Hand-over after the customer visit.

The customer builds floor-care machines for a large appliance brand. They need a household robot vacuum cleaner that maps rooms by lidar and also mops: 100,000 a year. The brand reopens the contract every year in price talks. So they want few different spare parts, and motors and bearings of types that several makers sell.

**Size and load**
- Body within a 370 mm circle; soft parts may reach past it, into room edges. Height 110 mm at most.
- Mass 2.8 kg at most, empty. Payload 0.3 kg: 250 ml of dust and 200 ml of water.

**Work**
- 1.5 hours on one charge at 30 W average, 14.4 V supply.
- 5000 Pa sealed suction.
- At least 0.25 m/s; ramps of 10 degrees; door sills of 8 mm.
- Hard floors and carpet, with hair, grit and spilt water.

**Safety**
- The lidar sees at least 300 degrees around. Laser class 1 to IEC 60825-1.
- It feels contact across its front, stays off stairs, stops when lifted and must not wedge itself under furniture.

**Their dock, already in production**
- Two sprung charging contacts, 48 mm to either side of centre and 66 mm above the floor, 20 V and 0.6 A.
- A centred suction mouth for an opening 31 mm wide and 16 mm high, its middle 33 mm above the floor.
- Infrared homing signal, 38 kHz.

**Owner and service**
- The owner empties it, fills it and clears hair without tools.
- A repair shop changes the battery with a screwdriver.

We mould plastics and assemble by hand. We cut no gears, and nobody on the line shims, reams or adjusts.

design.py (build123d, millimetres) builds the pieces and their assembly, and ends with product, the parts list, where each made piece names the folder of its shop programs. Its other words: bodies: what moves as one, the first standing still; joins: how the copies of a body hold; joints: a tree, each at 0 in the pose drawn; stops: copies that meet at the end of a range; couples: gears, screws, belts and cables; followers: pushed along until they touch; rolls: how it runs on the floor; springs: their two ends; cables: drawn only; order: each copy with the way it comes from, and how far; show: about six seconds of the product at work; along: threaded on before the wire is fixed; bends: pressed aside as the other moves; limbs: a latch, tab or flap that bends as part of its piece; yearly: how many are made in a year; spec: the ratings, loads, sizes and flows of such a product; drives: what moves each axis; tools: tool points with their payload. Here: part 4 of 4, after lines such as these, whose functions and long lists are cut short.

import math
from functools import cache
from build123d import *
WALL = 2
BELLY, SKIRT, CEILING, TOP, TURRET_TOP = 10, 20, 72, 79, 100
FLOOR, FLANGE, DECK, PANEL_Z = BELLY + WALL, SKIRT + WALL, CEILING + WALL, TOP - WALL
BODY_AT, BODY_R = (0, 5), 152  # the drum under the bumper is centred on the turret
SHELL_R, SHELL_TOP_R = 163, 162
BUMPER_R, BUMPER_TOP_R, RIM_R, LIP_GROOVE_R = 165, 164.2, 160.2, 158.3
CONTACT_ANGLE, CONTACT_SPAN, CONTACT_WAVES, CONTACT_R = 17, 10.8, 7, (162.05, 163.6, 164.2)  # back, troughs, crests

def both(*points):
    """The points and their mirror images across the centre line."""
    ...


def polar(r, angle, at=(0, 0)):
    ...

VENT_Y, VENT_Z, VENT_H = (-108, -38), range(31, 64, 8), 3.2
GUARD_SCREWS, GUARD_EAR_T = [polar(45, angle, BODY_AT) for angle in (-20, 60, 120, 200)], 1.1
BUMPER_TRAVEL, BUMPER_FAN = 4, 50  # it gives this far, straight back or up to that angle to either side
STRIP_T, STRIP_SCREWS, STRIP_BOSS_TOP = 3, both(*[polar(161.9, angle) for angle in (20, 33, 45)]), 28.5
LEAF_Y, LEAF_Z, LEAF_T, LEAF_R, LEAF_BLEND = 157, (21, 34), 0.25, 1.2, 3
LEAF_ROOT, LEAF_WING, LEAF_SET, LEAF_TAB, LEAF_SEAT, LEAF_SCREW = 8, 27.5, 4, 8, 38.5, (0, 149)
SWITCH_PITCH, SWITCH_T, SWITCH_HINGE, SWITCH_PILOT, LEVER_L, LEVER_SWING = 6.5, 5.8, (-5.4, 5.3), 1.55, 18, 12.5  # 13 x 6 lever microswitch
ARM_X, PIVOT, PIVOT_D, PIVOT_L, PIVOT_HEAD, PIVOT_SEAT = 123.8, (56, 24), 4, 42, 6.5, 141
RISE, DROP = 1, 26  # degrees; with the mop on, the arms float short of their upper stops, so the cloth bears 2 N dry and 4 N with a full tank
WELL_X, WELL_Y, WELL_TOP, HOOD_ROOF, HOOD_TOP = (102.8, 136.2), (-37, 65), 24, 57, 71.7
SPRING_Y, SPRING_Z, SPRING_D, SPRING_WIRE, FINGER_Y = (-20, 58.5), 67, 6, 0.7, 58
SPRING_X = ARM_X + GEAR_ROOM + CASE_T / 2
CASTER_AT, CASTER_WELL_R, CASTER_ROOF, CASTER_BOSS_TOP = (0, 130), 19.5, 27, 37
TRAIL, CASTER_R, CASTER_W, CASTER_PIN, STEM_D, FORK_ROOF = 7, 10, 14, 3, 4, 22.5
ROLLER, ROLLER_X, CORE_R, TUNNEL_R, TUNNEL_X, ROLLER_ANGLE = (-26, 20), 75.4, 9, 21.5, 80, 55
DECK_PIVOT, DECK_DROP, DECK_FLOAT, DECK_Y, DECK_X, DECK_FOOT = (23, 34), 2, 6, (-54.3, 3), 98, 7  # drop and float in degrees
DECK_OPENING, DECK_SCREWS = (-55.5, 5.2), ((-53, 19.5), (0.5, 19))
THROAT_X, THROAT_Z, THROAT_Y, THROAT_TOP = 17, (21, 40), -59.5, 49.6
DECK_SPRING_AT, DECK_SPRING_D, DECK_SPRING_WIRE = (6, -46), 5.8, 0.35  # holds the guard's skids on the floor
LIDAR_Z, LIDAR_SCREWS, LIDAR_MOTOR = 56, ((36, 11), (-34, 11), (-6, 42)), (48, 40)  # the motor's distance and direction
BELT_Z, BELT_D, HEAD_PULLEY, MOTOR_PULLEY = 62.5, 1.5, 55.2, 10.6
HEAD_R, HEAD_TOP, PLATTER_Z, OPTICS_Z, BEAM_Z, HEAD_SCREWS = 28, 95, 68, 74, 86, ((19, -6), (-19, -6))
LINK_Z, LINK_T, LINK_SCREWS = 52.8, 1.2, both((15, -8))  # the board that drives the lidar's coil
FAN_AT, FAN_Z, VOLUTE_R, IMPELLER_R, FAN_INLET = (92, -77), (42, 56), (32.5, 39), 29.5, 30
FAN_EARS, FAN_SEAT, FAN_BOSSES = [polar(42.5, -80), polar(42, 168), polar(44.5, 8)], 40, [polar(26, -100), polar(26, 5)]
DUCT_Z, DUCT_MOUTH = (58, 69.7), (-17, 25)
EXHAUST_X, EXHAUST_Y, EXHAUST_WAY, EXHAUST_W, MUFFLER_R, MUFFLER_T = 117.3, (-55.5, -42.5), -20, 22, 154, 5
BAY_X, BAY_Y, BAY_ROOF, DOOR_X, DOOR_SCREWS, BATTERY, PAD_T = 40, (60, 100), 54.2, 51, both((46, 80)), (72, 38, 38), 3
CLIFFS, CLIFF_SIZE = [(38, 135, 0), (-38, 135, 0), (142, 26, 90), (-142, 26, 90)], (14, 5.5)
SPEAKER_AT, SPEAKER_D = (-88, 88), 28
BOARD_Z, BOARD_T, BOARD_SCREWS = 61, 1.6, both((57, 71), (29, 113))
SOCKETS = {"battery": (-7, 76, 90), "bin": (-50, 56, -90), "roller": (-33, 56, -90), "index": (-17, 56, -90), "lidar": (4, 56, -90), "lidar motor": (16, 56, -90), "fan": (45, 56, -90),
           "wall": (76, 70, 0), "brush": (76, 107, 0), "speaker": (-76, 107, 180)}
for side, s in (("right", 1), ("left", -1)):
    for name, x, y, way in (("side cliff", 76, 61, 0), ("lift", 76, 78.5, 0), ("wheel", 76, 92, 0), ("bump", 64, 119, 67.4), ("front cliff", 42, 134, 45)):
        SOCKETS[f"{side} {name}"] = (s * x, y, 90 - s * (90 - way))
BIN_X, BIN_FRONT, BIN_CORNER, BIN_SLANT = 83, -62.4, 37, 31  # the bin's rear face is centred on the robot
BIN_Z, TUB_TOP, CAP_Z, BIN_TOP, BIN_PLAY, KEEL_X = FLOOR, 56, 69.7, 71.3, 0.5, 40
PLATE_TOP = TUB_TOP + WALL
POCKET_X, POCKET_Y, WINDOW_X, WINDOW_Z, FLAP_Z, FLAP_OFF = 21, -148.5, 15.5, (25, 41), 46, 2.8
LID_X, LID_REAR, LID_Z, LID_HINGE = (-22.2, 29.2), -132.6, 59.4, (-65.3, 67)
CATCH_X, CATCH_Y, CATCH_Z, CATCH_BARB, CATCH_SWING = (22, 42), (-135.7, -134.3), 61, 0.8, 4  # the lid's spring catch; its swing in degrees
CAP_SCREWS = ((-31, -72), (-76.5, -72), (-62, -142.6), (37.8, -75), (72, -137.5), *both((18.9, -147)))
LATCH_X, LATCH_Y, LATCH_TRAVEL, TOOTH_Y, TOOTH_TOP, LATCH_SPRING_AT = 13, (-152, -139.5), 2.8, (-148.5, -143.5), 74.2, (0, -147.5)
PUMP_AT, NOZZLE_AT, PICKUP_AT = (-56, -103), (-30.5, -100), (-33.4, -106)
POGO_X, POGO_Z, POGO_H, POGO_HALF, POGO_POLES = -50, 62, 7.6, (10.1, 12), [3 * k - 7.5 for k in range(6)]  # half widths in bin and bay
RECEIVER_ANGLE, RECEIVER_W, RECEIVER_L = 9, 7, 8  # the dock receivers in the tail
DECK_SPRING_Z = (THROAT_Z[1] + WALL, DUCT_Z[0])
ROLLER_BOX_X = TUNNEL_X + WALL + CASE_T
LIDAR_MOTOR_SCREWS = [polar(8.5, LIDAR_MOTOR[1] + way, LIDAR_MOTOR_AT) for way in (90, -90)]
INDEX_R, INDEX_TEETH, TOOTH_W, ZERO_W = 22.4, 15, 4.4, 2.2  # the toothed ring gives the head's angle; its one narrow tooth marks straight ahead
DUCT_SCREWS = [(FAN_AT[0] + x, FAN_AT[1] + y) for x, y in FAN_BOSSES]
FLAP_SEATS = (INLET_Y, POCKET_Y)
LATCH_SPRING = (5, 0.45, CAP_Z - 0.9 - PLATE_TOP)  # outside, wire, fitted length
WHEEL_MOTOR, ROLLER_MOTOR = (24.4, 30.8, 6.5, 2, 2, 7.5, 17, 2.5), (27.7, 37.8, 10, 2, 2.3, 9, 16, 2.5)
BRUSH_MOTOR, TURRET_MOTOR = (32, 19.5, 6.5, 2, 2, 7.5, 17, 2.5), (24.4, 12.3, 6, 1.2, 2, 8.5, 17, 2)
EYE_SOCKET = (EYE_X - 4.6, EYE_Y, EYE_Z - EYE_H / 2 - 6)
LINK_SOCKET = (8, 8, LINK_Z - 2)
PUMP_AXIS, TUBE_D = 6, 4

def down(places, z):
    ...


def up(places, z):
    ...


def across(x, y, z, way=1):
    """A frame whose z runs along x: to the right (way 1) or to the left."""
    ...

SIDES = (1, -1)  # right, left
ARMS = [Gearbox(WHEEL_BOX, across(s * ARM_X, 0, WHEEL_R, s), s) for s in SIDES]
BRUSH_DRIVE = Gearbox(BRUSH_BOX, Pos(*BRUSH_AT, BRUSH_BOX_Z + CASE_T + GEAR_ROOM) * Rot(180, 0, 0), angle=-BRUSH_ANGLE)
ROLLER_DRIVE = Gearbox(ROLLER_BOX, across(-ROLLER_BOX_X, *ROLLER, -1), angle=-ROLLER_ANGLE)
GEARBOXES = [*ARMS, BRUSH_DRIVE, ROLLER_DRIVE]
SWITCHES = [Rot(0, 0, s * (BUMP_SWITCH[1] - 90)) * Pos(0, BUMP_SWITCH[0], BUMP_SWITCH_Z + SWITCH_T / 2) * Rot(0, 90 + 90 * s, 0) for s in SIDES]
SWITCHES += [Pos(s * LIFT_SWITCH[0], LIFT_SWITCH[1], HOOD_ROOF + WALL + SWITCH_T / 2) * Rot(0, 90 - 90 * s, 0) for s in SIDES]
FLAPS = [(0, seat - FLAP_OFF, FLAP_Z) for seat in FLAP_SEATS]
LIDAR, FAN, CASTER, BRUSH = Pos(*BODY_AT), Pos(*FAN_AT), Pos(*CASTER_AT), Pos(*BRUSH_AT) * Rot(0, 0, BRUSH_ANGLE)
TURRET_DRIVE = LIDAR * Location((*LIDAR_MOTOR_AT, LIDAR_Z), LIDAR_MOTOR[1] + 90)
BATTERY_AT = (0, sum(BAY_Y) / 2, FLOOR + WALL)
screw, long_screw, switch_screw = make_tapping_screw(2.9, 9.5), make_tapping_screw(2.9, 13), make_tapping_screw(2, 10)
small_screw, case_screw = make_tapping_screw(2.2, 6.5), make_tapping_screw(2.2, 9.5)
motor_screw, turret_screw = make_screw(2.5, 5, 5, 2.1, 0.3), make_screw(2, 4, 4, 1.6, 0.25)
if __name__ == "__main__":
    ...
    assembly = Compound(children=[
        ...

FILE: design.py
        *[Pos(0, 0, SWITCH_T / 2) * Pos((place * Pos(-SWITCH_PITCH / 2, 0)).position) * switch_screw for place in SWITCHES],  # Switch screw

        *[FAN * place * long_screw for place in down(FAN_EARS, FAN_SEAT + 6)],  # Fan screw
        *[place * small_screw for place in down(GUARD_SCREWS, DECK + GUARD_EAR_T)],  # Turret screw
        *[place * case_screw for place in up(STRIP_SCREWS, SKIRT - STRIP_T)],  # Strip screw
        Pos(*LEAF_SCREW, LEAF_SEAT + LEAF_T) * small_screw,  # Spring screw-1
        *[place * small_screw for place in up(DOOR_SCREWS, FLOOR)],  # Door screw
        *[across(-ROLLER_BOX_X, *at, -1) * small_screw for at in DECK_SCREWS],  # Deck screw
        *[place * small_screw for place in down(DUCT_SCREWS, DUCT_Z[0] + WALL)],  # Duct screw
        *[place * small_screw for place in down(CAP_SCREWS, CAP_Z - 0.8)],  # Cap screw
        *[LIDAR * place * small_screw for place in up(LINK_SCREWS, LINK_Z)],  # Link screw
        *[place * case_screw for box in GEARBOXES for place in box.case_screws],  # Case screw
        *[LIDAR * place * case_screw for place in down(HEAD_SCREWS, OPTICS_Z + 3.7)],  # Head screw
        *[place * motor_screw for box in GEARBOXES for place in box.motor_screws],  # Motor screw
        *[LIDAR * place * turret_screw for place in down(LIDAR_MOTOR_SCREWS, LIDAR_Z + WALL)],  # Lidar motor screw
    ])


# ======== the product ========
def copies(name, *numbers):
    return [f"{name}-{n}" for n in numbers]


def made(material, finish, *names, **words):
    return {name: {"folder": name.lower().replace(" ", "_"), "material": material, "finish": finish, **words} for name in names}


def bought(what, material, finish, grams, *names, **words):
    return {name: {"bought": what, "material": material, "finish": finish, "grams": grams, **words} for name in names}


def standard(what, *names):
    return {name: {"bought": what} for name in names}


def motor(name, what, size, grams, shaft_grams):
    threads = [{"male": False, "d": size[7], "pitch": {2: 0.4, 2.5: 0.45}[size[7]], "from": [x, 0, 0], "to": [x, 0, -4]} for x, _ in both((size[6] / 2, 0))]
    return bought(what, "steel", "zinc steel", grams, name, threads=threads) | bought(what, "steel", "steel", shaft_grams, f"{name} shaft")


SHELL_GREY, DARK, BLACK, WHITE = "#505054 plastic", "#3a3a3c plastic", "#1c1c1e plastic", "#e8e6df plastic"
WHEEL_MOTOR_NAME = "brushed DC motor 370 with knurled shaft, 12 V, 6500 rpm, stall 0.022 N m at 1.5 A, with 8-pole Hall encoder"
FAN_NAME = "brushless motor with centrifugal fan, 14.4 V 40 W, 22000 rpm at full flow, 5000 Pa sealed at 28000 rpm, with driver, PWM input and speed output"
SWITCH_NAME = "subminiature microswitch with 18 mm lever, 13 x 6, 3 A"
CONNECTOR_NAME, TAPE_NAME = "spring pin connector pair, 6 poles, 3 mm pitch, 2 A, 2 mm stroke", "hook and loop tape 20 wide, self-adhesive hook side"

PIECES = {
    **made("ABS", BLACK, "Chassis", "Battery door", "Bumper strip", "Right wheel housing", "Left wheel housing", "Right wheel arm", "Left wheel arm", "Right arm plate", "Left arm plate", "Wheel hub", "Brush deck",
           "Roller core", "Drive plug", "Idle plug", "Brush gearbox", "Lidar base", "Lidar platter", "Lidar hood", "Air duct", "Duct lid"),
    **made("ABS", SHELL_GREY, "Upper shell", "Bumper"),
    **made("ABS", "#525256 paint", "Top panel"),
    **made("ABS", DARK, "Bin tub", "Bin top", "Bin cap", "Filter lid", "Filter frame", "Bin flap", "Roller guard", "Roller end cap", "Mop carrier"),
    **made("PC", DARK, "Button pill"),
    **made("PC", "#0c0c0e plastic", "Infrared window"),
    **made("PC-ABS", "#2a2a2c plastic", "Turret guard"),
    **made("aluminium 1050-H14", "#3c3c3e anodised aluminium", "Turret trim"),
    **made("acetal (POM)", WHITE, "First gear", "Wheel gear", "Brush gear", "Roller gear", "Lidar pulley"),
    **made("acetal (POM)", DARK, "Caster fork", "Bin latch"),
    **made("PA6", "#ddd5bd plastic", "Pinion", "Roller pinion", "Second gear"),
    **made("PA6", BLACK, "Caster roller", "Brush hub", "Roller gearbox", "Brush motor plate"),
    **made("PA6-GF30", BLACK, "Roller motor plate"),  # bears the motor's heat
    **made("TPE", "#303032 rubber", "Tyre"),
    **made("rubber EPDM", "#4a4a4e rubber", "Rub strip", "Roller blade", "Guard lip", "Throat seal"),
    **made("silicone", "#d9691e rubber", "Fill plug"),
    **made("foam", "#262626 foam", "Battery pad", "Duct seal", "Fan seal", "Lid seal", "Muffler", "Filter foam"),
    **made("felt", "grey felt", "Felt washer"),
    **made("fabric", "#c9ccd0 fabric", "Mop cloth", "Filter mesh"),
    **made("stainless spring steel 301", "stainless steel", "Bumper spring", "Flap spring", "Inlet spring", flexible=True),
    **made("stainless steel 304", "stainless steel", "Wheel spring", "Latch spring", "Deck spring"),
    **made("cold-heading steel C10C", "zinc steel", "Caster stem"),
    **made("sintered bronze", "nickel", "Charge contact"),
    **made("FR4", "green", "Main board"),
    **motor("Wheel motor", WHEEL_MOTOR_NAME, WHEEL_MOTOR, 50, 1.1),
    **bought(WHEEL_MOTOR_NAME, "FR4", "green", 1.5, "Encoder board"),
    **bought(WHEEL_MOTOR_NAME, "ferrite", "black", 1.2, "Encoder magnet"),
    **motor("Roller motor", "brushed DC motor RS-385 with 9 mm knurled shaft, 12 V 10 W, 9500 rpm, stall 0.05 N m at 4.3 A", ROLLER_MOTOR, 74, 1.4),
    **motor("Brush motor", "flat brushed DC motor 500 with knurled shaft, 12 V, 8000 rpm, stall 0.012 N m at 0.9 A", BRUSH_MOTOR, 44, 0.6),
    **motor("Lidar motor", "brushed DC motor RF-300 with 8.5 mm knurled shaft, 6 V, 5000 rpm, stall 0.0032 N m at 0.32 A", TURRET_MOTOR, 21.4, 0.45),
    **bought(FAN_NAME, "PBT-GF30", WHITE, 135, "Fan"),
    **bought(FAN_NAME, "PBT-GF30", BLACK, 14, "Fan impeller"),
    **bought("rubber grommet with spacer sleeve for fan mounting, 3 x 7.4 x 6", "rubber", "black rubber", 0.4, "Fan mount"),  # the screw bears on the steel sleeve, drawn as one with it
    **bought("lithium-ion battery pack 4S1P 18650, 14.4 V 3200 mAh, with protection board and thermistor", "cells in PVC sleeve", "#1f5fc4 plastic", 198, "Battery"),
    **bought("micro diaphragm water pump 5 V 0.6 W with check valve", "plastic and steel", "zinc steel", 13, "Water pump"),
    **bought("silicone tube 2 x 4", "silicone", "clear", 0.7, "Suction tube", "Delivery tube", flexible=True, tube=TUBE_D),
    **bought(SWITCH_NAME, "PBT", BLACK, 0.5, "Switch"),
    **bought(SWITCH_NAME, "stainless steel 301", "stainless steel", 0.1, "Switch lever"),
    **bought("infrared reflective cliff sensor module 3.3 V", "PC", "#241418 plastic", 1.2, "Cliff sensor"),
    **bought("infrared reflective wall sensor module 3.3 V", "PC", "#0c0c0e plastic", 1.8, "Wall sensor"),
    **bought("slotted photo interrupter 3.3 V", "PC", BLACK, 0.2, "Index sensor"),
    **bought("laser triangulation module, class 1, 780 nm, inductively powered, with optical data link", "FR4, plastic and glass", "#1e5a32 plastic", 16, "Lidar optics"),
    **bought("inductive power coil 18 mm, 30 uH", "copper on ferrite", "copper", 2.5, "Lidar coil"),
    **bought("wireless power transmitter module 5 V 1 W, resonant coil driver, with infrared data receiver", "FR4", "green", 3, "Lidar link board"),
    **bought("hooded infrared receiver module 38 kHz, 5 V, with lead", "PC", "#0c0c0e plastic", 0.6, "Dock receiver"),
    **bought("round drive belt 1.5 mm, endless, 200 long", "polyurethane", "black rubber", 0.45, "Lidar belt", flexible=True),
    **bought("voice loudspeaker with polyester cone, 28 mm, 8 ohm, 1 W", "zinc steel", "zinc steel", 5.5, "Speaker"),
    **bought(CONNECTOR_NAME, "PA6", BLACK, 1.4, "Bay connector", "Bin connector"),
    **bought("pleated HEPA filter pack H11, 41 to 70 x 50 x 10.6", "filter paper", "white", 5, "HEPA filter"),
    **bought("nylon strip brush 12 high in a 3 mm foot, chevron", "nylon bristles", BLACK, 3, "Bristle row", flexible=True),
    **bought("nylon bristle tuft 51 long", "nylon bristles", "#101010 plastic", 0.3, "Bristle tuft", flexible=True),
    **bought(TAPE_NAME, "nylon fabric", "white", 0.7, "Hook tape", "Loop tape"),
    **bought("flanged sintered bronze bush 8 x 12 x 8", "sintered bronze", "bronze", 4.6, "Bush"),
    **standard("BEARING 688", "Drive bearing inner", "Drive bearing outer"),
    **standard("BEARING 683", "Idle bearing inner", "Idle bearing outer"),
    **standard("BEARING 6804", "Lidar bearing inner", "Lidar bearing outer"),
    **standard("ISO2338 2x12", "Gear pin"), **standard("ISO2338 2x40", "Flap pin"),
    # pins and motor shafts that are pressed into plastic have a knurl there, and are drawn smooth
    **bought("headed pin 4 x 42, knurled under the head", "steel", "zinc steel", 4.4, "Arm shaft"),
    **bought("pin 3 x 20, knurled at one end", "steel", "zinc steel", 1.1, "Caster pin"),
    **bought("pin 3 x 14, knurled at one end", "steel", "zinc steel", 0.8, "Roller pin"),
    **bought("O-ring 3.2 x 0.7 NBR", "rubber NBR", "black rubber", 0.01, "Caster ring"),
    **standard("TAPPING 2.9x9.5", "Shell screw", "Module screw", "Axle screw", "Board screw"), **standard("TAPPING 2x10", "Switch screw"), **standard("TAPPING 2.9x13", "Fan screw"),
    **standard("TAPPING 2.2x6.5", "Turret screw", "Link screw", "Spring screw", "Door screw", "Deck screw", "Duct screw", "Cap screw"), **standard("TAPPING 2.2x9.5", "Case screw", "Head screw", "Strip screw"),
    **standard("ISO7045 M2.5x5", "Motor screw"), **standard("ISO7045 M2x4", "Lidar motor screw"),  # both with a patch of thread lock
}
PIECES["Button pill"] |= {"flexible": True, "set": True}

# Each gearbox: its joint, the body that carries it, its plate, case, motor, pinion and output gear
TRAINS = [("right wheel", "right arm", "Right arm plate-1", "Right wheel arm-1", "Wheel motor-1", "Wheel motor shaft-1", "Pinion-1", "Wheel gear-1"),
          ("left wheel", "left arm", "Left arm plate-1", "Left wheel arm-1", "Wheel motor-2", "Wheel motor shaft-2", "Pinion-2", "Wheel gear-2"),
          ("side brush", "frame", "Brush motor plate-1", "Brush gearbox-1", "Brush motor-1", "Brush motor shaft-1", "Pinion-3", "Brush gear-1"),
          ("roller", "deck", "Roller motor plate-1", "Roller gearbox-1", "Roller motor-1", "Roller motor shaft-1", "Roller pinion-1", "Roller gear-1")]
X, Y, Z = [1, 0, 0], [0, 1, 0], [0, 0, 1]
opposite = lambda way: [-v for v in way]


def hinge(name, on, at, axis, span=None, **words):
    return {"name": name, "type": "hinge", "on": on, "moves": name, "at": list(at), "axis": axis, **({"range": span} if span else {}), **words}


def slide(name, on, at, axis, travel, **words):
    return {**hinge(name, on, at, axis, [0, travel], **words), "type": "slide"}


def put(names, way=Z, travel=70, **words):
    return {"put": [names] if isinstance(names, str) else names, "from": way, "travel": travel, **words}


def group(name, first, *steps):
    return {"group": name, "steps": [{"put": [first] if isinstance(first, str) else first}, *steps]}


BODIES = {
    "frame": ["Chassis-1"],
    "bumper": ["Bumper-1", "Bumper strip-1", "Rub strip-1", "Infrared window-1", "Wall sensor-1", *copies("Strip screw", *range(1, 7))],
    "caster": ["Caster fork-1", "Caster stem-1", "Caster ring-1", "Caster pin-1"],
    "caster roller": ["Caster roller-1"],
    "deck": ["Brush deck-1", "Drive bearing outer-1", "Roller end cap-1", "Idle bearing outer-1", "Roller guard-1", "Guard lip-1", "Throat seal-1", *copies("Deck screw", 1, 2)],
    "roller": ["Drive bearing inner-1", "Roller core-1", "Drive plug-1", "Idle plug-1", "Roller pin-1", "Idle bearing inner-1", *copies("Roller blade", 1, 2), *copies("Bristle row", 1, 2), *copies("Felt washer", 1, 2)],
    "side brush": ["Brush hub-1", "Axle screw-3", *copies("Bristle tuft", 1, 2, 3)],
    "lidar": ["Lidar platter-1", "Lidar bearing outer-1", "Lidar optics-1", "Lidar hood-1", *copies("Head screw", 1, 2)],
    "lidar rotor": ["Lidar motor shaft-1", "Lidar pulley-1"],
    "fan": ["Fan impeller-1"],
    "bin": ["Bin tub-1", "Bin top-1", "Bin cap-1", "Lid seal-1", "Fill plug-1", "Water pump-1", "Suction tube-1", "Delivery tube-1", "Bin connector-1", "Inlet spring-1", "Flap spring-1", "Latch spring-1", "Mop carrier-1", "Mop cloth-1",
            *copies("Hook tape", 1, 2, 3), *copies("Loop tape", 1, 2, 3), *copies("Flap pin", 1, 2), *copies("Charge contact", 1, 2), *copies("Dock receiver", 1, 2), *copies("Cap screw", *range(1, 8))],
    "filter lid": ["Filter lid-1", "Filter frame-1", "Filter mesh-1", "Filter foam-1", "HEPA filter-1"],
    "inlet flap": ["Bin flap-1"], "emptying flap": ["Bin flap-2"], "bin latch": ["Bin latch-1"],
}
BIN_OUT, LID_OPEN = 110, 112
JOINTS = [
    slide("bumper", "frame", (0, BUMPER_R, DECK), opposite(Y), BUMPER_TRAVEL),  # hit on a flank, it gives sideways as far in the fans of its pegs; only the straight way is a joint
    hinge("caster", "frame", (*CASTER_AT, CASTER_ROOF), Z),
    hinge("caster roller", "caster", (0, CASTER_AT[1] - TRAIL, CASTER_R), X),
    hinge("deck", "frame", (0, *DECK_PIVOT), opposite(X), [-DECK_DROP, DECK_FLOAT], holds_by="load", lifted=True),
    hinge("lidar", "frame", (*BODY_AT, BELT_Z), Z),
    hinge("lidar rotor", "frame", TURRET_DRIVE.position, Z),
    hinge("fan", "frame", (*FAN_AT, FAN_Z[0]), Z),
    slide("bin", "frame", (0, -110, BIN_Z), opposite(Y), BIN_OUT, comes_out=True, after={"bin latch": LATCH_TRAVEL}, holds_by=["Bin latch-1", "Upper shell-1"]),
    slide("bin latch", "bin", (0, sum(LATCH_Y) / 2, CAP_Z), opposite(Z), LATCH_TRAVEL),
    hinge("filter lid", "bin", (0, *LID_HINGE), opposite(X), [0, LID_OPEN], after={"bin latch": LATCH_TRAVEL, "bin": BIN_OUT, "lid catch": CATCH_SWING}, holds_by=["Filter lid-1", "Bin cap-1"]),
    hinge("inlet flap", "bin", FLAPS[0], opposite(X), [0, 60]),
    hinge("emptying flap", "bin", FLAPS[1], opposite(X), [0, 60]),
]
LIMBS = [{"name": "lid catch", "of": "Filter lid-1", "box": [[CATCH_X[0] - 1, CATCH_Y[0] - 2, CATCH_Z - 1], [CATCH_X[1], CATCH_Y[1] + 0.8, BIN_TOP + 1]],
          "at": [CATCH_X[1], sum(CATCH_Y) / 2, CAP_Z], "axis": opposite(Z), "range": [0, CATCH_SWING]}]
JOINS = [
    ["Top panel-1", "Upper shell-1", "snap"], ["Button pill-1", "Upper shell-1", "stake"], ["Turret trim-1", "Turret guard-1", "glue"],
    ["Rub strip-1", "Bumper-1", "glue"], ["Infrared window-1", "Bumper-1", "glue"], ["Wall sensor-1", "Bumper-1", "glue"],
    *[[sensor, "Chassis-1", "glue"] for sensor in copies("Cliff sensor", 1, 2, 3, 4)],  # the sensors sit snugly, and hot melt secures their flanges
    ["Speaker-1", "Chassis-1", "glue"], *[[f"Battery pad-{n}", "Battery door-1" if n < 3 else "Chassis-1", "glue"] for n in (1, 2, 3, 4)],
    ["Caster stem-1", "Caster fork-1", "press"], ["Caster pin-1", "Caster fork-1", "press"],
    ["Drive bearing outer-1", "Roller motor plate-1", "press"], ["Drive bearing inner-1", "Roller gear-1", "press"], ["Idle bearing outer-1", "Roller end cap-1", "press"], ["Idle bearing inner-1", "Roller pin-1", "press"],
    ["Roller pin-1", "Idle plug-1", "press"], ["Felt washer-1", "Idle plug-1", "glue"], ["Felt washer-2", "Drive plug-1", "glue"],
    *[[part, "Roller core-1", "glue"] for part in ["Drive plug-1", "Idle plug-1", *copies("Roller blade", 1, 2), *copies("Bristle row", 1, 2)]],
    ["Roller guard-1", "Brush deck-1", "snap"], ["Guard lip-1", "Roller guard-1", "glue"], ["Throat seal-1", "Brush deck-1", "glue"],  # guard and roller come off by hand, but have no joint for it
    ["Bush-3", "Brush gearbox-1", "press"], *[[tuft, "Brush hub-1", "glue"] for tuft in copies("Bristle tuft", 1, 2, 3)],
    ["Lidar bearing inner-1", "Lidar base-1", "press"], ["Lidar bearing outer-1", "Lidar platter-1", "press"], ["Lidar pulley-1", "Lidar motor shaft-1", "press"],
    ["Lidar coil-1", "Lidar base-1", "glue"], ["Index sensor-1", "Lidar base-1", "glue"],
    ["Fan seal-1", "Fan-1", "glue"], ["Muffler-1", "Chassis-1", "glue"], ["Duct lid-1", "Air duct-1", "weld"], ["Duct seal-1", "Air duct-1", "glue"],  # the welds are ultrasonic
    ["Bin top-1", "Bin tub-1", "weld"], ["Lid seal-1", "Bin top-1", "glue"], ["Fill plug-1", "Bin top-1", "press"],
    ["Filter frame-1", "Filter lid-1", "press"], *[[tube, "Water pump-1", "press"] for tube in ("Suction tube-1", "Delivery tube-1")],
    ["Mop carrier-1", "Bin tub-1", "snap"], *[[tape, "Mop carrier-1", "glue"] for tape in copies("Hook tape", 1, 2, 3)],
    *[[tape, "Mop cloth-1", "sew"] for tape in copies("Loop tape", 1, 2, 3)],  # carrier and cloth pull off by hand, but have no joint for it
]
STOPS = [
    {"joint": "bumper", "at": 0, "between": ["Bumper-1", "Upper shell-1"]}, {"joint": "bumper", "at": BUMPER_TRAVEL, "between": ["Bumper-1", "Upper shell-1"]},
    {"joint": "deck", "at": -DECK_DROP, "between": ["Brush deck-1", "Chassis-1"]}, {"joint": "deck", "at": DECK_FLOAT, "between": ["Brush deck-1", "Air duct-1"]},
    {"joint": "bin latch", "at": 0, "between": ["Bin latch-1", "Bin cap-1"]}, {"joint": "bin latch", "at": LATCH_TRAVEL, "between": ["Bin latch-1", "Bin top-1"]},
    {"joint": "inlet flap", "at": 0, "between": ["Bin flap-1", "Bin tub-1"]}, {"joint": "emptying flap", "at": 0, "between": ["Bin flap-2", "Bin tub-1"]},
    {"joint": "bin", "at": 0, "between": ["Bin tub-1", "Chassis-1"]}, {"joint": "filter lid", "at": LID_OPEN, "between": ["Filter lid-1", "Bin cap-1"]},
]
SPRINGS = [
    {"copy": "Deck spring-1", "from": ["deck", [*DECK_SPRING_AT, DECK_SPRING_Z[0]]], "to": ["frame", [*DECK_SPRING_AT, DECK_SPRING_Z[1]]]},
    {"copy": "Latch spring-1", "from": ["bin", [*LATCH_SPRING_AT, PLATE_TOP]], "to": ["bin latch", [*LATCH_SPRING_AT, PLATE_TOP + LATCH_SPRING[2]]]},
    *[{"copy": spring, "from": ["bin", [-1.9, wall - 0.15, FLAP_Z + 7.7]], "to": [body, [2, wall - FLAP_OFF + 0.9, FLAP_Z - 9.1]]}
      for spring, body, wall in zip(("Inlet spring-1", "Flap spring-1"), ("inlet flap", "emptying flap"), FLAP_SEATS)],
]
COUPLES = [{"follows": "lidar rotor", "drive": "lidar", "between": ["Lidar pulley-1", "Lidar platter-1"], "belt": "Lidar belt-1"}]
FOLLOWERS, GROUPS = [], {}

for n, (side, s) in enumerate(zip(("right", "left"), SIDES), 1):
    arm, plate, case, housing = f"{side} arm", f"{side.title()} arm plate-1", f"{side.title()} wheel arm-1", f"{side.title()} wheel housing-1"
    BODIES |= {arm: [f"Encoder board-{n}", f"Bush-{n}"], f"{side} wheel": [f"Wheel hub-{n}", f"Tyre-{n}", f"Axle screw-{n}"], f"{side} wheel rotor": [f"Encoder magnet-{n}"]}
    JOINTS += [hinge(arm, "frame", (s * ARM_X, *PIVOT), X, [-RISE, DROP], lifted=True)]
    JOINS += [[f"Bush-{n}", plate, "press"], [f"Tyre-{n}", f"Wheel hub-{n}", "overmould"], [f"Arm shaft-{n}", "Chassis-1", "press"]]
    STOPS += [{"joint": arm, "at": end, "between": [case, housing]} for end in (-RISE, DROP)]
    SPRINGS += [{"copy": f"Wheel spring-{n}", "from": ["frame", [s * SPRING_X, SPRING_Y[0], SPRING_Z]], "to": [arm, [s * SPRING_X, SPRING_Y[1], SPRING_Z]]}]
    for k, name, pusher in ((n, f"{side} bump lever", "Bumper-1"), (n + 2, f"{side} lift lever", plate)):
        BODIES[name] = [f"Switch lever-{k}"]
        JOINTS += [hinge(name, "frame", (SWITCHES[k - 1] * Pos(*SWITCH_HINGE)).position, [0, 0, s if k == n else -s], [0, LEVER_SWING])]
        FOLLOWERS += [{"joint": name, "between": [f"Switch lever-{k}", pusher], "toward": -1}]

for n, (box, (name, carrier, plate, case, can, shaft, driver, out)) in enumerate(zip(GEARBOXES, TRAINS), 1):
    pins, motor_fixings, case_fixings = copies("Gear pin", 2 * n - 1, 2 * n), copies("Motor screw", 2 * n - 1, 2 * n), copies("Case screw", 3 * n - 2, 3 * n - 1, 3 * n)
    chain = [(name, out, box.out), (f"{name} second gear", f"Second gear-{n}", box.second), (f"{name} first gear", f"First gear-{n}", box.first), (f"{name} rotor", driver, box.pinion)]
    BODIES[carrier] += [plate, case, can, *pins, *motor_fixings, *case_fixings]
    for body, gear, place in chain:
        BODIES.setdefault(body, []).append(gear)
        JOINTS += [hinge(body, carrier, place.position, X if box.axis[0] else Z)]
    BODIES[f"{name} rotor"] += [shaft]
    JOINS += [[driver, shaft, "press"], *[[pin, plate, "press"] for pin in pins]]
    COUPLES += [{"follows": b[0], "drive": a[0], "ratio": ratio, "between": [b[1], a[1]]} for a, b, ratio in zip(chain, chain[1:], box.ratios)]
    way, back = box.axis, opposite(box.axis)
    unit = [can, shaft] + ([f"Encoder board-{n}", f"Encoder magnet-{n}"] if box in ARMS else [])
    steps = [put(unit, back, 20), put(motor_fixings, way, 20), put(driver, way, 20), put(pins, way, 20)]
    if box in ARMS:
        steps += [put(f"Bush-{n}", back, 20)]
    if box is ROLLER_DRIVE:
        steps += [put(["Drive bearing inner-1", "Drive bearing outer-1"], way, 20)]
    steps += [put(gear, way, 35) for gear in (f"First gear-{n}", out, f"Second gear-{n}")] + [put(case, way, 35), put(case_fixings, back, 20)]
    if box in ARMS:
        steps += [group(name, f"Wheel hub-{n}", {"put": [f"Tyre-{n}"], "in_place": "poured"}), put(f"@{name}", back, 30), put(f"Axle screw-{n}", back, 20)]
    if box is BRUSH_DRIVE:
        steps += [put("Bush-3", way, 25)]
    GROUPS[name] = group(f"{name} drive", plate, *steps)

UNDER = opposite(Z)
ORDER = [
    {"put": ["Chassis-1"]},
    group("caster", "Caster fork-1", put("Caster stem-1", UNDER, 40), put("Caster roller-1", UNDER, 25), put("Caster pin-1", X, 35), put("Caster ring-1", Z, 10)),
    put("@caster", UNDER, 40),
    put(copies("Cliff sensor", 1, 2, 3, 4)), put("Speaker-1"), put(["Switch-1", "Switch lever-1"]), put(["Switch-2", "Switch lever-2"]), put(copies("Switch screw", 1, 2)), put("Bay connector-1"),
    GROUPS["roller"],
    group("roller", "Roller core-1", put("Drive plug-1", opposite(X), 20), put("Idle plug-1", X, 20), put("Roller pin-1", X, 20),
          *[put(name, [0, *polar(1, ROLLER_ANGLE + 90 * k)], 20) for k, name in enumerate(("Roller blade-1", "Bristle row-1", "Roller blade-2", "Bristle row-2"))],
          put("Felt washer-1", X, 20), put("Felt washer-2", opposite(X), 20),
          put(["Idle bearing inner-1", "Idle bearing outer-1"], X, 20), put("Roller end cap-1", X, 20)),
    group("deck", "Brush deck-1", put("@roller", UNDER, 50), put("@roller drive", opposite(X), 60), put(copies("Deck screw", 1, 2), opposite(X), 25), put("Throat seal-1", opposite(Y), 20)),
    put("@deck"),
    GROUPS["right wheel"], put("@right wheel drive", Z, 80), put("Arm shaft-1", X, 60),
    GROUPS["left wheel"], put("@left wheel drive", Z, 80), put("Arm shaft-2", opposite(X), 60),
    put(["Right wheel housing-1", "Left wheel housing-1"]), put(copies("Module screw", 1, 2, 3, 4)),
    put(["Switch-3", "Switch lever-3"], Z, 20), put(["Switch-4", "Switch lever-4"], Z, 20), put(copies("Switch screw", 3, 4), Z, 20), put(copies("Wheel spring", 1, 2), Z, 20),
    GROUPS["side brush"], put("@side brush drive"), put(copies("Module screw", 5, 6, 7)),
    group("fan", ["Fan-1", "Fan impeller-1"], put(copies("Fan mount", 1, 2, 3), Z, 25), put("Fan seal-1", Z, 10)),
    put("Muffler-1"), put("@fan"), put(copies("Fan screw", 1, 2, 3)),
    group("duct", "Air duct-1", put("Duct lid-1", Z, 10), put("Duct seal-1", opposite(Y), 10)),
    put("Deck spring-1", Z, 30), put("@duct", Z, 30), put(copies("Duct screw", 1, 2), Z, 30),
    group("lidar", "Lidar base-1", put(["Lidar motor-1", "Lidar motor shaft-1"], UNDER, 20), put(copies("Lidar motor screw", 1, 2), Z, 20), put("Lidar pulley-1", Z, 20), put("Index sensor-1", Z, 20),
          put(["Lidar bearing inner-1", "Lidar bearing outer-1"], Z, 20), put("Lidar link board-1", UNDER, 20), put(copies("Link screw", 1, 2), UNDER, 20),
          put("Lidar coil-1", Z, 20), put("Lidar platter-1", Z, 20), {"put": ["Lidar belt-1"], "in_place": "wound"},  # the endless belt is stretched over the pulleys
          put("Lidar optics-1", Z, 20), put("Lidar hood-1", Z, 30), put(copies("Head screw", 1, 2), Z, 30)),
    put("@lidar", Z, 40), put(copies("Module screw", 8, 9, 10), Z, 50),
    put("Bumper spring-1", Z, 50), put("Spring screw-1", Z, 50), put("Main board-1", Z, 20), put(copies("Board screw", 1, 2, 3, 4), Z, 20),
    group("filter", "Filter frame-1", put("Filter mesh-1", Z, 20), put("Filter foam-1", Z, 20), put("HEPA filter-1", Z, 20), put("Filter lid-1", Z, 20)),
    group("inlet flap", "Bin flap-1", put("Inlet spring-1", opposite(Y), 15), put("Flap pin-1", X, 45)),
    group("emptying flap", "Bin flap-2", put("Flap spring-1", opposite(Y), 15), put("Flap pin-2", X, 45)),
    group("pump", "Water pump-1", put(["Suction tube-1", "Delivery tube-1"], X, 10)),
    group("bin", "Bin tub-1", put("@inlet flap", Z, 40), put("@emptying flap", Z, 40), put("Bin top-1", Z, 20), put("Lid seal-1", Z, 20), put("@filter", Z, 30), put("@pump", Z, 70), put("Bin connector-1", Z, 20),
          put(copies("Charge contact", 1, 2) + copies("Dock receiver", 1, 2), Z, 20), put("Latch spring-1", Z, 20), put("Bin latch-1", Z, 20), put("Bin cap-1", Z, 20), put(copies("Cap screw", *range(1, 8)), Z, 20), put("Fill plug-1", Z, 20)),
    put("@bin", opposite(Y), BIN_OUT),
    group("shell", "Upper shell-1", put("Turret guard-1", Z, 20), put(copies("Turret screw", 1, 2, 3, 4), Z, 35), put("Turret trim-1", Z, 10), put("Button pill-1", Z, 20)),
    put("@shell", Z, 90), put(copies("Shell screw", *range(1, 9)), UNDER),
    group("bumper", "Bumper-1", put("Infrared window-1", Y, 10), put("Rub strip-1", Y, 30), put("Wall sensor-1", opposite(X), 15)),
    # the wall sensor's lead hangs out of the drum, and is plugged in before the bumper is lowered
    put("@bumper"), put("Bumper strip-1", UNDER, 25), put(copies("Strip screw", *range(1, 7)), UNDER, 25), put("Top panel-1", Z, 40),
    put(copies("Battery pad", 3, 4), UNDER), put("Battery-1", UNDER), group("door", "Battery door-1", put(copies("Battery pad", 1, 2), Z, 10)), put("@door", UNDER, 20), put(copies("Door screw", 1, 2), UNDER, 20),
    group("guard", "Roller guard-1", put("Guard lip-1", UNDER, 10)), put("@guard", UNDER, 25),
    group("side brush", "Brush hub-1", put(copies("Bristle tuft", 1, 2, 3), UNDER, 10)), put("@side brush", UNDER, 20), put("Axle screw-3", UNDER, 20),
    group("mop", "Mop carrier-1", put(copies("Hook tape", 1, 2, 3), UNDER, 10), put(copies("Loop tape", 1, 2, 3), UNDER, 10), put("Mop cloth-1", UNDER, 10)), put("@mop", UNDER, 20),
]


def cable(d, colour, points, first, last, on="frame", to=None):
    """A cable through these points, which leaves along first and arrives along last; its end may lie on another body."""
    points = [Vector(*p) for p in points]
    ways = [Vector(*first), *[(b - a).normalized() + (c - b).normalized() for a, b, c in zip(points, points[1:], points[2:])], Vector(*last)]
    bodies = [on] * (len(points) - 1) + [to or on]
    return {"d": d, "finish": f"{colour} plastic", "through": [[body, [round(v, 2) for v in p], [round(v, 3) for v in way.normalized()]] for body, p, way in zip(bodies, points, ways)]}


def lead(socket, d, colour, points, last, to=None, aside=0):
    """From a socket of the main board."""
    x, y, way = SOCKETS[socket]
    z = BOARD_Z - 2.8 if socket == "battery" else BOARD_Z + BOARD_T + 2.4
    return cable(d, colour, [(*polar(aside, way + 90, (x, y)), z), *points], (*polar(1, way), 0), last, to=to)


def pair(socket, d, points, ends, last, to=None):
    """A red and a black wire side by side, each to its own terminal."""
    across_way = SOCKETS[socket][2] + 90
    return [lead(socket, d, colour, [(*polar(s * d / 2, across_way, p[:2]), p[2]) for p in points] + [end], last, to, s * d / 2) for s, colour, end in zip(SIDES, ("red", "black"), ends)]


def pack_loop(aside):
    """The pack's lead lies in a loop beside it, so that the pack comes out before it is unplugged."""
    (x, y, _), z, end, middle = SOCKETS["battery"], BOARD_Z - 2.8, 2.2 - BAY_X, BATTERY_AT[1]
    run = y + 18 - aside
    sideways = [(*polar(10 - aside, angle, (x - 10, y + 8)), z) for angle in (0, 45, 90)]
    downward = [(u, run, w) for u, w in (polar(8, angle, (end + 8, z - 8)) for angle in (90, 135, 180))]
    return [*sideways, *downward, *[(end, *polar(run - middle, -angle, (middle, 32))) for angle in range(0, 181, 45)], (end + 1, 2 * middle - run, 44)]


def lane(z):
    """The way across the bin, between the lid's recess and the latch."""
    y = LID_REAR - 4.2
    return [(21.5, -142, z), (17.3, y - 1.8, z), (13, y, z), (8, y, z), (-14, y, z), (-22, y - 0.2, z), (-26.3, y + 1.2, z)]


def terminals(place, size):
    return [(place * Pos(s * size[0] / 3, 0, -size[1] - 2)).position for s in SIDES]


# Rails: the pack gives 14.4 V (12 to 16.8), 2 A on average and 4.5 A at full work, through a 7 A fuse. Behind it lie the motor rail (14.4 V, 7 A), which a transistor
# switches off at the power button, a dropped wheel or the watchdog, and a latching switch that the power button closes and the controller holds; switched off, the board
# draws microamps. That switch or the dock, each through a diode, feeds 5 V, 1.5 A from a step-down converter, and 3.3 V, 0.5 A from a regulator: a flat robot starts on its dock.
# The dock's 20 V, 0.6 A comes in by the bin's contacts and the spring pins, and reaches the pack through a step-down stage with a shunt.
#   wheel motors (held to 1 A, which the gears bear) and encoders: an H-bridge DRV8870 each, timer inputs, 6-core lead
#   roller motor (slowed above 1.2 A, stopped at 2.5 A) and side brush motor (stopped at 0.4 A): a low-side transistor, a flywheel diode, a shunt
#   that the controller reads and a resettable fuse (1.5 A and 0.35 A) each, two wires
#   fan (2.8 A): its own driver on the motor rail, PWM and speed lines, 4-core lead
#   lidar motor (0.32 A) and water pump (0.12 A): 5 V, a low-side transistor and a diode each, two wires
#   lidar link board: 5 V and the mapping module's serial port, 4-core lead, and two wires on to its coil; index sensor: a timer input, 3-core lead
#   cliff and wall sensors: 3.3 V and an analogue input each, 3-core leads; bumper and lift switches: an input each, two wires
#   dock receivers: four on the board's front edge; two in the tail on 5 V, with an input each, by 3-core leads and the spring pins
#   loudspeaker: bridge amplifier on 5 V, two wires; the battery's thermistor: an analogue input, in the pack's 3-core lead
# The leads of wheels, fan, lidar and sensors have several cores, and each is drawn as one round cable without its plugs
WIRE_Z = CAP_Z - 1.8
BIN_POLES = [(POGO_X + x, BIN_FRONT - 4.25, POGO_Z + POGO_H / 2) for x in POGO_POLES]
CABLES = [
    *[lead("battery", d, colour, pack_loop(aside), (0.2, 0, 1), aside=aside) for d, colour, aside in ((1.8, "red", -3), (1.1, "white", 0), (1.8, "black", 3))],
    *[lead("bin", 1.3, colour, [(POGO_X + x, 0, 66), (POGO_X + 1.5 * x, BIN_FRONT + 4.7, POGO_Z + POGO_H / 2)], opposite(Y), aside=x)
      for colour, x in zip(("orange", "blue", "white", "yellow", "black", "red"), range(-5, 6, 2))],
    *pair("roller", 1.5, [(-36, 43, 60), (-40.5, 33, 40)], terminals(ROLLER_DRIVE.motor, ROLLER_MOTOR), (-0.2, -1, 0), "deck"),
    lead("index", 1.8, "grey", [(-14, 44.5, 60), (-10.5, 32, 54), (-4, 9, 48), (-1.5, -11, 47.5), (0, BODY_AT[1] - INDEX_R, LIDAR_Z - 1)], Z),
    lead("lidar", 3, "black", [(4.5, 46, 61), (6, 34.5, 53), (8, 22, LINK_SOCKET[2]), (LIDAR * Pos(LINK_SOCKET)).position], opposite(Y)),
    *[cable(0.6, "orange", [(LIDAR * Pos(s * r, 0, z)).position for r, z in ((2.6, LINK_Z + LINK_T), (2.6, PLATTER_Z - 1), (4, PLATTER_Z + 1))], Z, (s, 0, 0.4)) for s in SIDES],
    *pair("lidar motor", 1.1, [(16, 47, 59), (17, 44, 44), (25, 38, 35)], terminals(TURRET_DRIVE, TURRET_MOTOR), Z),
    lead("fan", 3, "black", [(50, 25, 66), (80, -3, 61), (96, -22, 47), (97, -40, 33), (FAN_AT[0] + 5, FAN_AT[1] + 20, FAN_Z[0] - 13.8)], opposite(Y)),
    lead("wall", 1.8, "grey", [(82.5, 66, 65.5), (97.5, 38, 69.5), (107, 30.5, 69.5), (123, 24.5, 65), (132, 20.5, 61.5), (139, 18, 60.7), (149.5, 18, 58.5), (154.8, 13, 56),
                               (156, 2, 50), (156, -2, 38), (155.5, 6, 27), (155, 22, 26), (155.6, 33, 29.5), EYE_SOCKET], Z, "bumper"),
    *pair("brush", 1, [(82, 102.5, 60.5), (77, 97.5, 57.5)], terminals(BRUSH_DRIVE.motor, BRUSH_MOTOR), (-0.5, 1, -0.2)),
    *pair("speaker", 1, [(-87, 106, 57), (-88, 99, 32)], [(SPEAKER_AT[0] + x, SPEAKER_AT[1] + 8.8, FLOOR + 5.4) for x in (1.4, -1.4)], UNDER),
]
for n, (side, s) in enumerate(zip(("right", "left"), SIDES)):
    hand = lambda *points: [(s * x, y, z) for x, y, z in points]
    poles = lambda place: [(place * Pos(x, -4.6, 0)).position for x in (-5.08, 0)]
    CABLES += [
        lead(f"{side} wheel", 3, "black", [*hand((86, 89.5, 59.5), (87, 83.5, 50), (69, 58.5, 40)), (ARMS[n].motor * Pos(0, 9.4, -WHEEL_MOTOR[1] - 7.2)).position], (s, 0, 0), f"{side} arm"),
        lead(f"{side} side cliff", 1.8, "grey", hand((84, 55, 65), (88, 36, 65), (102, 26, 64), (121, 25.8, 63.6), (131, 25.6, 61.8), (137.5, 25.7, 60.8), (143.5, 26, 53), (*CLIFFS[2][:2], WELL_TOP + 6)), UNDER),
        lead(f"{side} front cliff", 1.8, "grey", hand((48, 140, 59), (45, 139, 45), (*CLIFFS[0][:2], WELL_TOP + 6)), UNDER),
        *pair(f"{side} lift", 1, hand((90, 71, 66), (96, 42, 65), (106, 27, 67)), poles(SWITCHES[n + 2]), (s * 0.5, 0.5, -1)),
        *pair(f"{side} bump", 1, hand((70, 127, 61), (78, 124, 47)), poles(SWITCHES[n]), UNDER),
        # in the bin: from each contact and receiver, and from the pump, to the connector
        cable(1.3, ("red", "black")[n], [(*polar(CONTACT_R[0] - 4.1, s * CONTACT_ANGLE - 90), 65), *([(39, -148.5, 63), (29, -147.5, 62), *lane(61.5)] if s > 0 else [(-39, -144, 66)]),
              (-28 + s, -129, 65), (-28 + s, -112, WIRE_Z), (-28 + s, -98, WIRE_Z), (-40 + 1.4 * s, -80, 67), BIN_POLES[5 - n]], (-s * 0.6, 1, 0), Y, "bin"),
        cable(1.2, "grey", [(*polar(SHELL_TOP_R - RECEIVER_L, s * RECEIVER_ANGLE - 90), 65.8), *([(23.6, -146.5, 65), *lane(64.5)] if s > 0 else [(-25, -143, 66)]),
              (-32 + s, -129, 66), (-32 + s, -112, WIRE_Z), (-32 + s, -98, WIRE_Z), (-45.5 + 1.4 * s, -81, 67), BIN_POLES[3 - n]], Y, Y, "bin"),
        cable(1, ("red", "black")[n], [(PUMP_AT[0] - 16.5, PUMP_AT[1] + 5.8, PLATE_TOP + PUMP_AXIS + s), (-64, -84, 65 + s), BIN_POLES[n]], Y, Y, "bin"),
    ]

product = {
    "name": "Lidar robot vacuum and mop",
    "yearly": 100000,
    "pieces": PIECES, "bodies": BODIES, "joins": JOINS, "joints": JOINTS, "stops": STOPS, "couples": COUPLES, "followers": FOLLOWERS, "limbs": LIMBS, "springs": SPRINGS, "cables": CABLES, "order": ORDER,
    "bends": [["Bumper spring-1", "Bumper-1"], ["Throat seal-1", "Bin tub-1"], ["Throat seal-1", "Bin flap-1"]],
    "rolls": {"along": Y, "wheels": [["right wheel", "Tyre-1"], ["left wheel", "Tyre-2"], ["caster roller", "Caster roller-1"]]},
    "drives": [
        *[{"joint": name, "by": [can, shaft], "rated": 0.15, "peak": 0.6, "speed": 510} for name, _, _, _, can, shaft, _, _ in TRAINS[:2]],  # 58.7 : 1, 0.3 m/s
        {"joint": "side brush", "by": ["Brush motor-1", "Brush motor shaft-1"], "rated": 0.04, "peak": 0.3, "speed": 900},  # 48 : 1
        {"joint": "roller", "by": ["Roller motor-1", "Roller motor shaft-1"], "rated": 0.05, "peak": 0.18, "speed": 6000},  # 8 : 1
        {"joint": "lidar", "by": ["Lidar motor-1", "Lidar motor shaft-1"], "rated": 0.0025, "peak": 0.009, "speed": 1980},  # 5.2 : 1
        {"joint": "fan", "by": ["Fan-1", "Fan impeller-1"], "rated": 0.013, "peak": 0.02, "speed": 132000},
    ],
    "tools": [{"on": "Bin tub-1", "at": [-10, -110, 35], "payload_kg": 0.3}],  # 200 ml of water and 250 ml of dust
    "show": [
        {"move": {"roll": 250, "side brush": 720, "roller": -1440, "lidar": 720, "fan": 2160}, "seconds": 2, "steady": True},
        {"move": {"bumper": BUMPER_TRAVEL, "deck": DECK_FLOAT, "side brush": 900, "roller": -1800, "lidar": 900, "fan": 2700}, "seconds": 0.5, "steady": True},
        {"move": {"roll": 60, "bumper": 0, "deck": 0, "caster": 180, "side brush": 1440, "roller": -2880, "lidar": 1440, "fan": 4320}, "seconds": 1.5, "steady": True},
        {"move": {"bin latch": LATCH_TRAVEL}, "seconds": 0.3},
        {"move": {"bin": BIN_OUT}, "seconds": 1},
        {"move": {"lid catch": CATCH_SWING}, "seconds": 0.2},
        {"move": {"filter lid": LID_OPEN}, "seconds": 1},
    ],
    "spec": {"size": [330, 330, 100], "grams": 2400, "volts": 14.4, "watts": 30, "run_hours": 1.5,
             "flows": [{"of": "air", "bar": 0.05, "in": [0, THROAT_Y + 3, sum(THROAT_Z) / 2], "out": [*polar(MUFFLER_R + MUFFLER_T + 1, EXHAUST_WAY), VENT_Z[2]], "open": {"inlet flap": 60}, "bore": 6}]},
}
